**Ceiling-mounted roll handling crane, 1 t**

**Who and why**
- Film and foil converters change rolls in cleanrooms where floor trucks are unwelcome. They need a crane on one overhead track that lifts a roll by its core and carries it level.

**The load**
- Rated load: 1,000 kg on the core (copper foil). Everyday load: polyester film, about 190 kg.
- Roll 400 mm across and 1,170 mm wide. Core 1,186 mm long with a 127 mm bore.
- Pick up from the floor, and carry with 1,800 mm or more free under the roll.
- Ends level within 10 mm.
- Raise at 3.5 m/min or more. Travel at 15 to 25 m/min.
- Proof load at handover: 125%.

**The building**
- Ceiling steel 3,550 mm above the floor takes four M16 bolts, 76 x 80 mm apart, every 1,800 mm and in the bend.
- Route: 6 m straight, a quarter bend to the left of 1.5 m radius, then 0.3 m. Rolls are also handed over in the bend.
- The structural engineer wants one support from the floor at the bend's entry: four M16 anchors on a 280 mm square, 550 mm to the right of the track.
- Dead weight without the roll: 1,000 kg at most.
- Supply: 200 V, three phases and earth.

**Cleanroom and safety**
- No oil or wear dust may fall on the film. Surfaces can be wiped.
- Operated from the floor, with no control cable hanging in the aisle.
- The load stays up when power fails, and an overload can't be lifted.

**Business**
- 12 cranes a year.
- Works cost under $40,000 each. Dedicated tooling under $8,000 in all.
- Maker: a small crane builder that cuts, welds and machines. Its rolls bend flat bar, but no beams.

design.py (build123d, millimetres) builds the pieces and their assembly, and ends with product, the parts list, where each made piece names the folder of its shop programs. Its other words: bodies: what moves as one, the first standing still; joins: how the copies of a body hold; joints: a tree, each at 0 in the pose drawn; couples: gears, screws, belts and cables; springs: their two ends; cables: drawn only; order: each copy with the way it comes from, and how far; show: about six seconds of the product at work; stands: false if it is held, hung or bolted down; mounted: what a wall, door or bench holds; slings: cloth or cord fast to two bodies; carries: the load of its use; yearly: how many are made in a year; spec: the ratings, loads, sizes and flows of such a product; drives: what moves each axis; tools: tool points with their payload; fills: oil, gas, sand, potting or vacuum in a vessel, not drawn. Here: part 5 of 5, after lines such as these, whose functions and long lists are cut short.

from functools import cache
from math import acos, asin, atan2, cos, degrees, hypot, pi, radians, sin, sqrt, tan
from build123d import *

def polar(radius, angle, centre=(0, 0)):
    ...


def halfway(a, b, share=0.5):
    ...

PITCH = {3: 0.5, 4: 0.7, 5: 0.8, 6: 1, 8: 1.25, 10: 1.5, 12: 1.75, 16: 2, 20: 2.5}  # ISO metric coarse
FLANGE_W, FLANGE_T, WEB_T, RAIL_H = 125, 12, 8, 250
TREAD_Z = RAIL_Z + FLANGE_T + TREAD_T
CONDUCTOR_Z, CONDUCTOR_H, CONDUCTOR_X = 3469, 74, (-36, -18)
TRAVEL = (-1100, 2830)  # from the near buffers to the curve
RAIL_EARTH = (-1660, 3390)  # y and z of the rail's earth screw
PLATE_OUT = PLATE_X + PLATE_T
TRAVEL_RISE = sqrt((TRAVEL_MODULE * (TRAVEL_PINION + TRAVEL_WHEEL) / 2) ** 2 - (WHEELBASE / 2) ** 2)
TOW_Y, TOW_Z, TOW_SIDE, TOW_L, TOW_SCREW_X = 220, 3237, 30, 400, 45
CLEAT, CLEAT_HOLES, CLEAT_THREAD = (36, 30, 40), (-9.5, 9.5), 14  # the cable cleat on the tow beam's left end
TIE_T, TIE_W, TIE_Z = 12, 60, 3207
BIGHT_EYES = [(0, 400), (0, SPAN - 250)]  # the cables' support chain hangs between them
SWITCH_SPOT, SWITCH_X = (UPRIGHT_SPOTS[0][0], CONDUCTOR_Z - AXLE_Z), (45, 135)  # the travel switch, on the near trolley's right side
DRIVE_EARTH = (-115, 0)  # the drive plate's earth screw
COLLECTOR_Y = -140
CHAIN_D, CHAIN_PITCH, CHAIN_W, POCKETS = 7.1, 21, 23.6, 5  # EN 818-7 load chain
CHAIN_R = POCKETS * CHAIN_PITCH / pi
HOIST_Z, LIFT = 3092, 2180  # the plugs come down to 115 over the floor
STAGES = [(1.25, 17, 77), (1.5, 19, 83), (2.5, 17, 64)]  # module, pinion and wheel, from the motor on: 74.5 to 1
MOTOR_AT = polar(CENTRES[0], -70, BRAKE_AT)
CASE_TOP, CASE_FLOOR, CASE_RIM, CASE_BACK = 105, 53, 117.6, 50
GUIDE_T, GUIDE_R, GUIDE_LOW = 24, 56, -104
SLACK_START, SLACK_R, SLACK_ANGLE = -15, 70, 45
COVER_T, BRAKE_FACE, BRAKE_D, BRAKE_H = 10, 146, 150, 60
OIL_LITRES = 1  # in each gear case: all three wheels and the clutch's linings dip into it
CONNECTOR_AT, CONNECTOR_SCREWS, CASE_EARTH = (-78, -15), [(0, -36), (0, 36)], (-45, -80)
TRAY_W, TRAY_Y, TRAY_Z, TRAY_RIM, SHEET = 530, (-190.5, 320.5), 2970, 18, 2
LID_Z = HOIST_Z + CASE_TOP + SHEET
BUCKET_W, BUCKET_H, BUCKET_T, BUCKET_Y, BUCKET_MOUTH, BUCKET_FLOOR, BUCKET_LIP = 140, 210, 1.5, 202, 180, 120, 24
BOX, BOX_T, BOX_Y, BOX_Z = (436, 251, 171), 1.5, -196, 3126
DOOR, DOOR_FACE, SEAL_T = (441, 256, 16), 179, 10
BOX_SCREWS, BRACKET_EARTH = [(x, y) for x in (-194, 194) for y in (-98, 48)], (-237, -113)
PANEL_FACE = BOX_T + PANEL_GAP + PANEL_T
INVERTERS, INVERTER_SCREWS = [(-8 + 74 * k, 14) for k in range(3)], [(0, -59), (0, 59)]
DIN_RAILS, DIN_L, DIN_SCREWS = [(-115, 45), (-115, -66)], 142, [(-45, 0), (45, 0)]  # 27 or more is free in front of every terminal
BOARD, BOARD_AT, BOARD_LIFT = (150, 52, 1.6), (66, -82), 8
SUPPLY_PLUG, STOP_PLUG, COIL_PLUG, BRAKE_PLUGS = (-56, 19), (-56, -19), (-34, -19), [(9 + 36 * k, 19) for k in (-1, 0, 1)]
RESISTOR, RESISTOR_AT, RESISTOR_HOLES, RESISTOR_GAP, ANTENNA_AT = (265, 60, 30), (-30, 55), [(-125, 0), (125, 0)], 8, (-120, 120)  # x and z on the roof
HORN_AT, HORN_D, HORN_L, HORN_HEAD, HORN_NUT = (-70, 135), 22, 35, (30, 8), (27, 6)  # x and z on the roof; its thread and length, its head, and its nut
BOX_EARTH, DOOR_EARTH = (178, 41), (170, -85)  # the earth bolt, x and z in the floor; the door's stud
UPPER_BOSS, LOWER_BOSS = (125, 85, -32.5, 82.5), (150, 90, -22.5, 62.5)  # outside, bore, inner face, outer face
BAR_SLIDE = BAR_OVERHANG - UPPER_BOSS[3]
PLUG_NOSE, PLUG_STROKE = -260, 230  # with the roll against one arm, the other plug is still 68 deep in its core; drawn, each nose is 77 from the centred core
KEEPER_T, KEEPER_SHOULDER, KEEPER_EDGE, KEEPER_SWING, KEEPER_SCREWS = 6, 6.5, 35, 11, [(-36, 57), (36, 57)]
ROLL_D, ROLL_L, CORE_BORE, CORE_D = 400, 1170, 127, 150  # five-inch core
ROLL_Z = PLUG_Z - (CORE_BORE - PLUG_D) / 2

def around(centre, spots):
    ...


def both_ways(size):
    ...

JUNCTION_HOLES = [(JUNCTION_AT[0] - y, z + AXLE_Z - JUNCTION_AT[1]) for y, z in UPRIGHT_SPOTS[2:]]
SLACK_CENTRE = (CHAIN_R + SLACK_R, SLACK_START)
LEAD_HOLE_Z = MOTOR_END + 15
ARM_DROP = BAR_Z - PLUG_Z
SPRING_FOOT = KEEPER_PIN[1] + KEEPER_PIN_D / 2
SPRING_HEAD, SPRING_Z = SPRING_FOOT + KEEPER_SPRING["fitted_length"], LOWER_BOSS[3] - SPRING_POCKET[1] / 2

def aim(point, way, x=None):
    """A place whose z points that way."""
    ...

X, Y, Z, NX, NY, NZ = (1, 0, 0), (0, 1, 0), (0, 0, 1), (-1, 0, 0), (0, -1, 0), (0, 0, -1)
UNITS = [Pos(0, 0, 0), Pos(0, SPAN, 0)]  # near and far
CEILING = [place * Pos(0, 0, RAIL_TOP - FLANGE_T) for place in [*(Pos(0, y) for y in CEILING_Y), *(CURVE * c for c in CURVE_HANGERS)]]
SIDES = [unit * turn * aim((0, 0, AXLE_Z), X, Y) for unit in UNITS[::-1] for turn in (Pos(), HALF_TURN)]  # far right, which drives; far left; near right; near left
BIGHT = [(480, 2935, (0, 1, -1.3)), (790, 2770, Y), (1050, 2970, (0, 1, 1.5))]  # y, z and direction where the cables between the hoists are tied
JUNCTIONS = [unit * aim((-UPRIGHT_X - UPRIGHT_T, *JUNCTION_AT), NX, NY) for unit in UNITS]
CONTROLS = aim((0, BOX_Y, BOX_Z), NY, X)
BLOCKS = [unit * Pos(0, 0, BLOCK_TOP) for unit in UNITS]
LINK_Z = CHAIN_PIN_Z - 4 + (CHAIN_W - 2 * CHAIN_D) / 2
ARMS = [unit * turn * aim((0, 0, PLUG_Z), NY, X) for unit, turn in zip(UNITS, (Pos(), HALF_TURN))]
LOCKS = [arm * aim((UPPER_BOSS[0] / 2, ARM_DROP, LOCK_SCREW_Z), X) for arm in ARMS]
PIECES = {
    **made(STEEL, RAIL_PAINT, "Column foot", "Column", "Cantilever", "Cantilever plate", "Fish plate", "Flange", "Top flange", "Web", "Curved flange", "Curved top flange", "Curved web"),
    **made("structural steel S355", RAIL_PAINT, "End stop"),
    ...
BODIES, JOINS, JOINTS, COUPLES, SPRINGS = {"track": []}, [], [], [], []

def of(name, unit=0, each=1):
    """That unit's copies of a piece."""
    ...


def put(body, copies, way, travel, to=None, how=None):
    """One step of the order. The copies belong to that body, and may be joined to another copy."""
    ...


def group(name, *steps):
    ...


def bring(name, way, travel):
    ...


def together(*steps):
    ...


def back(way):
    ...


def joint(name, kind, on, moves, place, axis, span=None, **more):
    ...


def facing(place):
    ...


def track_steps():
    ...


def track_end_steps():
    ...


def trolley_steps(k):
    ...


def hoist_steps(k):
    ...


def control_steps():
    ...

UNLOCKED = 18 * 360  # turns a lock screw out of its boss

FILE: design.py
def hanger_steps():
    steps, fitted = [], [put("bar", ["Bar-1"], Z, 50)]
    for k, (u, out) in enumerate((("A", NY), ("B", Y))):
        h, hook, plug, keep, plate, block = f"hoist {u}", f"hook {u}", f"plug {u}", f"keeper {u}", of("Arm plate", k), of("Chain block", k)
        bosses = of("Upper boss", k) + of("Lower boss", k)
        joint(f"lift {u}", "cord", h, hook, UNITS[k] * Pos(0, 0, HOIST_Z + GUIDE_LOW + 2), NZ, (0, LIFT))
        COUPLES.append({"follows": f"lift {u}", "drive": f"sheave {u}", "ratio": radians(CHAIN_R), "drum": of("Load sheave", k)[0]})
        joint(f"lock {u}", "screw", hook, f"lock {u}", LOCKS[k], facing(LOCKS[k]), (0, UNLOCKED), pitch=PITCH[12], comes_out=True)
        joint(keep, "hinge", hook, keep, ARMS[k] * Pos(*KEEPER_SCREWS[0], LOWER_BOSS[3]), out, (0, KEEPER_SWING))
        SPRINGS.append({"copy": of("Keeper spring", k)[0], **{end: [body, list((ARMS[k] * Pos(0, y, SPRING_Z)).position)] for end, body, y in (("from", keep, SPRING_FOOT), ("to", hook, SPRING_HEAD))}})
        joint(plug, "slide", hook, plug, ARMS[k], out, (0, PLUG_STROKE), after={keep: KEEPER_SWING}, holds_by=of("Keeper", k) + of("Core plug", k))
        steps += [
            group(f"block {u}", put(hook, block, Z, 50), put(hook, of("Bellows disc", k), Z, 60), together(put(hook, of("Chain swivel", k), Z, 50), put(hook, of("Swivel head", k), Z, 50)),
                  put(hook, of("Chain link", k), Z, 50, of("Chain pin", k), "linked"), put(hook, of("Chain pin", k), X, 90, of("Swivel head", k), "press"),
                  put(hook, of("Top buffer", k), Z, 60, of("Swivel head", k), "rests")),
            group(f"bellows {u}", put(h, of("Bellows", k), Z, 50, of("Bellows collar", k) + of("Bellows disc", k), "clamp"),
                  put(h, of("Band clamp", 2 * k), Z, 30, of("Bellows", k), "clamp"), put(hook, of("Band clamp", 2 * k + 1), NZ, 30, of("Bellows", k) + of("Bellows disc", k), "clamp")),
            bring(f"bellows {u}", NZ, 60), bring(f"block {u}", NZ, 160),
            group(f"arm {u}", put(hook, plate, out, 50), put(hook, bosses, out, 100, plate, "weld"),
                  put(hook, of("Outer rib", k), out, 100, plate + bosses, "weld"), put(hook, of("Inner rib", k), back(out), 50, plate + bosses, "weld"),
                  put(hook, of("Bar bush", k), out, 130, of("Upper boss", k), "press"), put(hook, of("Plug bush", k), out, 100, of("Lower boss", k), "press")),
            group(keep, put(keep, of("Keeper", k), out, 50), put(keep, of("Keeper pin", k), out, 30, of("Keeper", k), "press")),
            group(plug, put(plug, of("Core plug", k), out, 50), put(plug, of("Plug handle", k), out, 30, of("Core plug", k), "weld"))]
        fitted.append(put("bar", of("Bar plug", k), out, 50, ["Bar-1"], "weld"))
    joint("bar", "slide", "hook A", "bar", ARMS[0] * Pos(0, ARM_DROP), Y, (-BAR_SLIDE, BAR_SLIDE), after={f"lock {u}": UNLOCKED for u in "AB"}, holds_by=["Bar lock screw-1", "Bar-1"])
    fitted += [step for k, out in enumerate((NY, Y)) for step in (bring(f"arm {'AB'[k]}", out, 260), put("bar", of("Bar cap", k), out, 40),
                                                                     put(f"lock {'AB'[k]}", of("Bar lock screw", k), facing(LOCKS[k]), 40))]
    steps += [group("hanger", *fitted), bring("hanger", NZ, 100)]
    for k, u in enumerate("AB"):
        steps += [put(f"hook {u}", of("Eye pin", k), NY, 70), put(f"hook {u}", of("Eye circlip", k), Y, 20)]
    steps.append(put("roll", ["Roll-1"], NX, 450))
    joint("roll", "slide", "hook A", "roll", ARMS[0], NX, (0, 450), loose=True,  # its core lies on the two plugs, and is free when they are drawn
          after={f"{name} {u}": way for name, way in (("keeper", KEEPER_SWING), ("plug", PLUG_STROKE)) for u in "AB"})
    for k, (u, out) in enumerate((("A", NY), ("B", Y))):
        steps += [bring(f"plug {u}", out, 340), put(f"hook {u}", of("Plug stop screw", k), facing(LOCKS[k]), 50), put(f"hook {u}", of("Keeper spring", k), out, 30),
                  {**bring(f"keeper {u}", Z, 6), "path": [[0, 0, 6], [80 * v for v in out]]}, put(f"hook {u}", of("Keeper screw", k, 2), out, 30)]
    return steps


joint("travel", "slide", "track", "carrier", Pos(0, 0, TREAD_Z), Y, TRAVEL)
ORDER = [*track_steps(), *trolley_steps(1), *trolley_steps(0), *track_end_steps(),
         group("tie bar", put("carrier", ["Tie bar-1"], Z, 30), put("carrier", of("Tie bush", 0, 2), NZ, 30, ["Tie bar-1"], "press"), put("carrier", of("Eye bolt", 0, 2), NZ, 30)),
         put("carrier", of("Tie washer", 0, 2), NZ, 80), bring("tie bar", NZ, 80), *(put(f"hoist {u}", of("Tie circlip", k), NZ, 60) for k, u in enumerate("AB")),
         *control_steps(), *hoist_steps(0), *hoist_steps(1), *hanger_steps(), {**put("carrier", of("Cable tie", 0, len(BIGHT)), X, 60), "in_place": "tied"}]


def cable(d, *runs, finish="black rubber"):
    """Each run is a body, a place, and the points along the way as (x, y, z, direction) in that place."""
    through = []
    for body, place, points in runs:
        for x, y, z, way in points:
            through.append([body, list((place * Pos(x, y, z)).position), list(facing(place * aim((0, 0, 0), way)))])
    return {"d": d, "finish": finish, "through": through}


def load_chain(k):
    """From the end stop through a heap that is longer than the lift, over the sheave to the last link."""
    slope = (0, -cos(radians(SLACK_ANGLE)), sin(radians(SLACK_ANGLE)))
    bend_y, bend_z = polar(SLACK_R, 180 + SLACK_ANGLE, SLACK_CENTRE)
    heap = [(x, BUCKET_Y + y, TRAY_Z - BUCKET_H + 8 + 3 * n, (-y, x, 2)) for n in range(36) for x, y in [polar(45, 90 * n + 180)]]
    over = [(0, CHAIN_R + y, HOIST_Z + z, (0, -z, y)) for y, z in (polar(CHAIN_R, 45 * n) for n in range(5))]
    way = [(0, BUCKET_Y + 22, TRAY_Z - BUCKET_H + 8, (-1, 0.6, 0))] + heap + [(0, 150, TRAY_Z - 60, Z), (0, 128, HOIST_Z + GUIDE_LOW - 1, slope), (0, CHAIN_R + bend_y, HOIST_Z + bend_z, slope), (0, 2 * CHAIN_R, HOIST_Z + SLACK_START, Z)] + over
    return cable(CHAIN_D, (f"hoist {'AB'[k]}", UNITS[k], way + [(0, 0, HOIST_Z + GUIDE_LOW + 2, NZ)]),
                 (f"hook {'AB'[k]}", BLOCKS[k], [(0, 0, LINK_Z + CHAIN_PITCH + 3 * CHAIN_D - CHAIN_W + CHAIN_W / 2, NZ)]), finish="steel")


# Supply: three phases, 200 V and 13 A, with earth, from the end feed through conductor rail, collector and near junction box to the 16 A breaker.
#   The contactor feeds the three inverters: hoist A and hoist B (4.4 A each, 7 A at the peak) and travel (2.3 A, 4 A at the peak), on 1.5 mm2 cores.
#   Their DC links are joined, and hoist A's chopper feeds the braking resistor.
#   24 V, 5.5 A from the power supply, ahead of the contactor: radio receiver, the inverters' controls, encoders and the box's fan (1 A);
#   through the relay board the contactor's coil and the brakes (1.7 A a hoist, 0.8 A for travel).
#   With the hoists running 40% of the time the box loses 100 W; the fan's 25 m3/h keeps it within 12 K of the room.
# Earth: the end feed to the rail's screw; the fourth pole to both trolleys, the terminal strip, the box's bolt, the door's stud and each hoist's case;
#   the gearmotor's cable carries it on to the drive plate's screw.
# Hoist motors and brakes: inverter and relay board, power cable, hoist connector, leads. Hoist B's pass the bight, the power cable also the far junction box.
# Encoders, thermostats and geared limit switches: leads, hoist connector, signal cable, that hoist's inverter.
# Travel motor and its brake: travel inverter and relay board, one cable. Beyond either magnet the travel switch holds that inverter to 5 m/min.
# Commands: transmitter, antenna, receiver, and over the CANopen cable, which also carries their 24 V, to inverter A, inverter B and the travel inverter.
# Horn: a relay of the receiver gives it 24 V over a lead of two cores, at each start and while the transmitter's horn key is held.
# Level: each limit switch's absolute encoder reads its sheave, behind the clutch. B follows A by these; 5 mm between the chains,
#   or between a sheave and its motor's encoder (the clutch slips), stops both and closes the brakes. The motors are limited to 3.55 N m.
# Limits: two cams stop the inverter at the ends of the lift; two more, 10 further on, are final limits in the stop loop.
# Stop: the transmitter's button, or a lost signal, opens both stop relays of the receiver, and either is enough.
#   The first lies in one loop with each hoist inverter's ready contact, the final limits, the resistor's thermal switch and the contactor's coil;
#   the contactor cuts the mains, and with its fourth pole the brakes' 24 V. Its mirror contact must be closed before the receiver starts again.
#   The second feeds the inverters' safe torque off and the coils of the brake relays. All brakes close by spring.
# Each brake relay is force-guided, and its inverter reads its break contact: if it sticks, the motor holds the load while the ready contact drops the contactor.
NEAR, FAR = UNITS


def bight(x):
    """In a slack loop under the tie bar."""
    return ("carrier", NEAR, [*((x, y, z, way) for y, z, way in BIGHT), (x - 10, 1112, 3075, (-0.4 * (x < 5), 0.5, 1))])


def arch(x, rise):
    """From a gland in the control box's back, in an arch beside the junction box, along the near cover's edge clear of the tie bar's sweep, and down behind it."""
    return ("hoist A", NEAR, [(x, -165, 3226, Y), (x - 45, -112, 3246 + rise, (-1, 0.7, 0.5)), (-250 - rise, -40, 3270 + rise, Y), (-245 - rise / 2, 70, 3222, (0.2, 1, -0.5)),
                              (-232 - rise, 170, LID_Z + 7, Y), (-232 - rise, 305, LID_Z + 7, Y), (-170 - rise, 365, 3130, (1, 0.3, -1))])


def cleated(y, way):
    """Up or down through the cable cleat."""
    return [(-TOW_L / 2 - CLEAT[2] / 2, y - TOW_Y, TOW_Z + way[2] * z, way) for z in both_ways(CLEAT[1] + 10)]


def in_box(*points):
    return ("hoist A", CONTROLS, points)


def earth(*runs):
    return cable(3, *runs, finish="#9acd32 plastic")


def leads(k):
    """From a hoist's connector to its motor, encoder, limit switch, brake and case."""
    h, unit, face = f"hoist {'AB'[k]}", UNITS[k], -CASE_BACK - 56
    y, z = CHAIN_R + MOTOR_AT[0], HOIST_Z + MOTOR_AT[1]
    return [cable(7, (h, unit, [(face, -45, 3058, NX), (-150, 5, 3038, (-0.5, 1, 0)), (-207, 95, 3050, Y), (LEAD_HOLE_Z, y - 80, z, Y), (LEAD_HOLE_Z, y - 56, z, Y)])),
            cable(5, (h, unit, [(face, -45, 3084, NX), (-180, -55, 3084, NX), (-244, 20, 3075, Y), (-244, y - 29, z, Y)])),
            cable(4, (h, unit, [(face, -45, 3098, NX), (-124, -25, 3098, Y), (-124, CHAIN_R - 32, 3098, Y)])),
            cable(5, (h, unit, [(-95, -57.6, 3096, NY), (-50, -100, 3120, X), (170, -90, 3130, X), (235, 0, 3120, Y), (240, 130, 3118, Y), (BRAKE_FACE + BRAKE_H, 165, 3118, NX)])),
            earth((h, unit, [(-80, -45, 3048, NZ), (-76, -32, 3020, (0.3, 1, -0.7)), (-CASE_BACK - 5, CHAIN_R + CASE_EARTH[0], HOIST_Z + CASE_EARTH[1], X)]))]


def wire(a, b, high, finish):
    """The cores from one terminal in the control box to another, each (x, y, z, the way it faces), drawn as one"""
    def rise(x, y, z, way):
        return [(x, y, z, way), *((x, y + 14 * way[1], level, Z) for level in sorted({z + 14, max(z + 14, high - 14)}))]
    out, home = rise(*a), [(x, y, z, back(way)) for x, y, z, way in rise(*b)[::-1]]
    return cable(3, in_box(*out, (*halfway(out[-1], home[0]), high, (home[0][0] - out[-1][0], home[0][1] - out[-1][1], 0)), *home), finish=finish)


def terminals(rail, high):
    """Those of a device on that rail: by their x, on its upper (Y) or lower (NY) face."""
    return lambda x, way: (x, DIN_RAILS[rail][1] + way[1] * high / 2, PANEL_FACE + 22, way)


BREAKER, CONTACTOR, RECEIVER, SUPPLY, STRIP = (terminals(*device) for device in ((0, 82), (0, 76), (0, 88), (1, 62), (1, 58)))


def plug_at(spot):
    return (*around(BOARD_AT, [spot])[0], PANEL_FACE + BOARD_LIFT + BOARD[2] + 9, Z)


CABLES = [
    load_chain(0), load_chain(1), *leads(0), *leads(1),
    # collector to the near junction box, and on to the breaker
    cable(10, ("carrier", NEAR, [(-121, COLLECTOR_Y + 20, 3480, Y), (-150, -75, 3470, (-1, 0.3, -0.3)), (-200, -125, 3425, (0, -1, -1)), (-185, -130, 3372, (0.3, 1, -1)), (-177, -85, 3360, Y), (-177, 40, 3360, Y)])),
    cable(10, ("carrier", NEAR, [(-177, 40, 3316, NY), (-177, -85, 3316, NY), (-205, -140, 3325, (-1, -0.6, 0)), (-262, -125, 3285, (0, 1, -1))]),
          ("hoist A", NEAR, [(-235, -95, 3235, (1, -0.2, -0.4)), (-195, -160, 3226, NY)]), in_box((-195, 100, 20, Z), (-176, 111, 52, X), (-148, 86, 45, NY))),
    # hoist A: power and signals, looped out of the box's right side
    cable(10, in_box((-8, -39, 105, NY), (30, -78, 105, X), (160, -70, 105, X), (192, 0, 105, Y), (212, 38, 105, X)),
          ("hoist A", NEAR, [(250, -301, 3164, X), (326, -295, 3105, NZ), (285, -285, 3022, (-1, 0.2, -0.3)), (236, -222, 3020, Y), (236, -170, 3020, Y), (180, -125, 3030, NX), (-20, -125, 3055, NX), (-68, -57.6, 3060, Y)])),
    cable(8, in_box((-20, -39, 70, NY), (20, -66, 70, X), (165, -60, 70, X), (188, -25, 70, Y), (212, 4, 70, X)),
          ("hoist A", NEAR, [(250, -266, 3130, X), (304, -268, 3095, NZ), (268, -262, 3058, NX), (236, -220, 3062, Y), (236, -170, 3062, Y), (180, -115, 3070, NX), (-20, -112, 3080, NX), (-68, -57.6, 3088, Y)])),
    # hoist B: power through the far junction box, and down from the cleat in a bow that lets the hoist swivel; signals straight to its cover
    cable(10, in_box((80, 67, 95, Y), (40, 108, 95, NX), (-125, 106, 85, NX), (-165, 100, 30, NZ)), arch(-165, 0), bight(0),
          ("carrier", FAR, [(-130, -258, 3160, (-1, 0.2, 0.5)), *cleated(CLEAT_HOLES[0], Z), (-200, -175, 3310, (0.4, 1, 0.3)), (-177, -100, 3316, Y), (-177, 40, 3316, Y)])),
    cable(10, ("carrier", FAR, [(-177, 40, 3360, NY), (-177, -90, 3360, NY), (-212, -185, 3335, (-0.2, -1, -0.8)), *cleated(CLEAT_HOLES[1], NZ)]),
          ("hoist B", FAR, [(-205, -335, 3110, (0.4, -1, -0.7)), (-85, -355, 3020, (1, 0.6, -0.4)), (-30, -220, 3008, Y), (-30, -170, 3008, Y), (-68, -57.6, 3060, Y)])),
    cable(8, in_box((55, 67, 60, Y), (20, 100, 60, NX), (-100, 100, 58, NX), (-135, 100, 22, NZ)), arch(-135, 12), bight(-11),
          ("carrier", FAR, [(-140, -276, 3175, (-1, 0, 0.4)), (-190, -270, 3145, NZ)]),
          ("hoist B", FAR, [(-100, -268, 3045, (1, 0.2, -1)), (-70, -220, 3008, Y), (-70, -170, 3008, Y), (-85, -57.6, 3084, Y)])),
    # travel motor and its brake
    cable(10, in_box((174, -30, 105, X), (212, -30, 105, X)),
          ("hoist A", NEAR, [(250, -301, 3096, X), (300, -255, 3085, Y), (290, -205, 3150, (-0.1, 0.2, 1)), (272, -172, LID_Z + 16, (-1, 1, 0.3)), (240, -110, LID_Z + 12, Y), (232, 305, LID_Z + 7, Y),
                             (170, 365, 3130, (-1, 0.3, -1))]), bight(11),
          ("carrier", FAR, [(70, -268, 3150, (1, 0, 0.5)), (225, -255, 3230, (1, 0.5, 1)), (260, -110, 3440, (0, 1, 0.8)), (260, -35, 3479, Y)])),
    cable(3, ("carrier", NEAR, [(0, BIGHT_EYES[0][1], TIE_Z - 36, (0, 0.2, -1)), *((0, y, z + 8 * hypot(*way) / way[1], way) for y, z, way in BIGHT), (0, BIGHT_EYES[1][1], TIE_Z - 36, (0, 0.4, 1))]), finish="steel"),
    # travel switch, braking resistor, antenna and horn
    cable(6, ("carrier", NEAR, [(SWITCH_X[1], SWITCH_SPOT[0], CONDUCTOR_Z, X), (200, -95, 3420, (0.5, 0.2, -1)), (222, -62, 3310, NZ)]),
          ("hoist A", NEAR, [(178, -105, 3236, (-0.4, -1, -0.4)), (165, -160, 3226, NY)]), in_box((165, 100, 14, Z), (160, 86, 42, (-0.2, -1, 1)), (152, 67, 62, NY))),
    cable(7, in_box((86.5, 152, 55, X)), ("hoist A", NEAR, [(175, -235, 3282, (1, 0.7, 0)), (222, -165, 3275, (0.2, 1, -0.4)), (212, -122, 3245, (-0.5, 0, -1)), (195, -160, 3226, NY)]),
          in_box((195, 100, 14, Z), (150, 88, 30, NX), (25, 88, 36, NX), (-8, 67, 72, NY))),
    cable(3, in_box((ANTENNA_AT[0], BOX[1] / 2 - 12, ANTENNA_AT[1], NY), (-100, 96, 124, X), (-78, 108, 80, NZ), RECEIVER(-78, Y)[:3] + (NY,))),
    cable(3, in_box(*((HORN_AT[0], *point) for point in ((BOX[1] / 2 - HORN_L, HORN_AT[1], NY), (72, 116, NZ), (104, 52, NZ))), RECEIVER(HORN_AT[0], Y)[:3] + (NY,))),
    # earth
    earth(("track", NEAR, [(-33, -1630, CONDUCTOR_Z - 43, NZ), (-28, -1648, 3398, (0.5, -0.6, -0.6)), (-WEB_T / 2 - 6, *RAIL_EARTH, X)])),
    *(earth(("carrier", place, [(-25, 0, 32, NX), (-52, 0, 34, NX), (*JUNCTION_HOLES[1], 11, NZ)])) for place in JUNCTIONS),
    earth(("carrier", SIDES[0], [(-35, TRAVEL_RISE + 65, PLATE_OUT + 125, NX), (-95, TRAVEL_RISE + 20, PLATE_OUT + 75, (-0.4, -1, -1)), (*DRIVE_EARTH, PLATE_OUT + 6, NZ)])),
    earth(in_box(STRIP(-48, NY), (-25, -117, 42, X), (125, -117, 55, X), (BOX_EARTH[0], -120, BOX_EARTH[1], NY))),
    cable(4, ("carrier", NEAR, [(-177, -55, 3310, NY), (-215, -110, 3295, (-1, -0.2, -0.6))]),
          ("hoist A", NEAR, [(-272, -95, 3195, NZ), (-268, -200, 3095, (0.3, -0.4, -1))]), in_box((*BRACKET_EARTH, 6, NZ))),
    earth(in_box((BOX_EARTH[0], -120, BOX_EARTH[1], Y), (192, -108, 80, Z), (188, -104, 128, (-1, 0, 0.6))),
          ("door", CONTROLS, [(150, -100, 146, (0, 1, 0.5)), (*DOOR_EARTH, DOOR_FACE - BOX_T - 10, Z)])),
    # in the control box: breaker to contactor and power supply, contactor to the terminals, terminals to the inverters, and their DC link
    wire(BREAKER(-145, NY), CONTACTOR(-120, NY), 66, "black rubber"), wire(BREAKER(-165, NY), SUPPLY(-178, Y), 66, "black rubber"), wire(CONTACTOR(-110, Y), STRIP(-70, Y), 126, "black rubber"),
    *(cable(4, in_box(STRIP(-72 + 6 * k, NY), (-72 + 6 * k, -111, 56, Z), (-40, -98, 92 + 5 * k, (1, 0.5, 0)), (x - 12, -72, 90 + 5 * k, X), (x + 15, -39, 88, Y)))
      for k, (x, _) in enumerate(INVERTERS)),
    *(cable(4, in_box((x + 20, 67, 128, Y), (x + 37, 84, 128, X), (x + 54, 67, 128, NY))) for x, _ in INVERTERS[:2]),
    # 24 V: supply to relay board, receiver and fan
    wire(SUPPLY(-90, NY), plug_at(SUPPLY_PLUG), 84, "red plastic"), wire(SUPPLY(-90, Y), RECEIVER(-79, NY), 66, "red plastic"),
    *(cable(2, in_box(SUPPLY(-120 + x, NY), (-120 + x, -110, 56, Z), (-100 + x, -100, 125, (1, 0.3, 0.5)), (x, -55, 150, (1, 0.8, 0)), (120 + x, 70, 148, (0.3, 1, -0.3)), (136 + x, 99.5, 115, Y)), finish=finish)
      for x, finish in ((0, "red plastic"), (5, "black plastic"))),
    # CANopen with 24 V, and the stop loop: from the receiver to inverter A, on to B, and to the travel inverter
    *(wire(a, b, z + 30, finish) for z, finish in ((PANEL_FACE + 22, "#7a3fa0 plastic"), (PANEL_FACE + 66, "yellow plastic")) for a, b in (
        (RECEIVER(-70 + z / 5, Y), (INVERTERS[0][0] - 22, 67, z, Y)), *(((x + 22, 67, z, Y), (x + 52, 67, z, Y)) for x, _ in INVERTERS[:2]))),
    # the relay board to both stop relays, to the contactor's coil and fourth pole, and to each inverter; the contactor's mirror contact to the receiver
    cable(3, in_box(RECEIVER(-56, NY), (-56, -13, 52, Z), (-53, -42, 76, NY), (-22, -78, 76, (1, -1, 0)), *((*plug_at(STOP_PLUG)[:2], z, NZ) for z in (56, plug_at(STOP_PLUG)[2]))), finish="blue plastic"),
    wire(CONTACTOR(-104, NY), plug_at(COIL_PLUG), 112, "blue plastic"), wire(CONTACTOR(-92, NY), RECEIVER(-68, NY), 72, "blue plastic"),
    *(wire((x, -39, 56, NY), plug_at(spot), 84, "blue plastic") for (x, _), spot in zip(INVERTERS, BRAKE_PLUGS)),
]

RATIO = STAGES[0][2] * STAGES[1][2] * STAGES[2][2] / (STAGES[0][1] * STAGES[1][1] * STAGES[2][1])
DOWN = degrees(int(ROLL_Z - ROLL_D / 2) / CHAIN_R)  # sets the roll on the floor

product = {
    "name": "Ceiling-mounted roll handling crane, 1 t",
    "yearly": 12,
    "pieces": PIECES,
    "bodies": BODIES,
    "joins": JOINS,
    "joints": JOINTS,
    "couples": COUPLES,
    "springs": SPRINGS,
    "slings": [[f"Bellows-{k + 1}", f"hoist {u}", f"hook {u}"] for k, u in enumerate("AB")],
    "drives": [
        # 20 N m at the pinion through 46:17 to wheels of radius 50; 20 m/min. With a tonne the wheels grip with 500 N; rolling and a 2 s ramp ask 360
        {"joint": "travel", "by": ["Travel motor-1", "Travel motor shaft-1"], "rated": 1000, "peak": 1600, "speed": 333, "brake": True},
        # The inverter's limit of 3.55 N m through 74.5:1 at 85%, for the 182 N m that the rated load and half the hanger ask; 19 rpm lifts 4 m/min; the peak is where the clutch slips
        *({"joint": f"sheave {u}", "by": [f"Stator-{k + 1}", f"Rotor-{k + 1}"], "rated": round(3.55 * RATIO * 0.85), "peak": 250, "speed": 114, "brake": True} for k, u in enumerate("AB"))],
    "tools": [{"on": f"Core plug-{k + 1}", "at": list((arm * Pos(0, 0, PLUG_NOSE + 40)).position), "payload_kg": 500} for k, arm in enumerate(ARMS)],  # 1 t between the two
    "cables": CABLES,
    "order": ORDER,
    "show": [
        {"move": {"travel": 1900}, "seconds": 1.4},
        {"move": {"sheave A": DOWN, "sheave B": DOWN}, "seconds": 1.6},
        {"move": {"keeper A": KEEPER_SWING, "keeper B": KEEPER_SWING}, "seconds": 0.2},
        {"move": {"plug A": PLUG_STROKE, "plug B": PLUG_STROKE}, "seconds": 0.4},
        {"move": {"plug A": 0, "plug B": 0}, "seconds": 0.4},
        {"move": {"keeper A": 0, "keeper B": 0}, "seconds": 0.2},
        {"move": {"sheave A": 0, "sheave B": 0}, "seconds": 1.6},
        {"move": {"travel": 0}, "seconds": 1.2}],
    "carries": [{"on": ["Core plug-1", "Core plug-2"], "newtons": 9810}],
    # ISO VG 68 without friction modifiers, as the clutch runs in it; poured in through the expansion chamber's port, it stands 10 over the sheave's axis, under the brake's seal
    "fills": [{"in": case, "of": "mineral oil", "litres": OIL_LITRES} for case in of("Gear case", 0, 2)],
    "stands": False,
    "mounted": ["Top flange-1", "Curved top flange-1", *of("Ceiling bolt", 0, 4 * len(CEILING))],
    "spec": {"volts": 200, "watts": 2600, "grams": 890000},
}
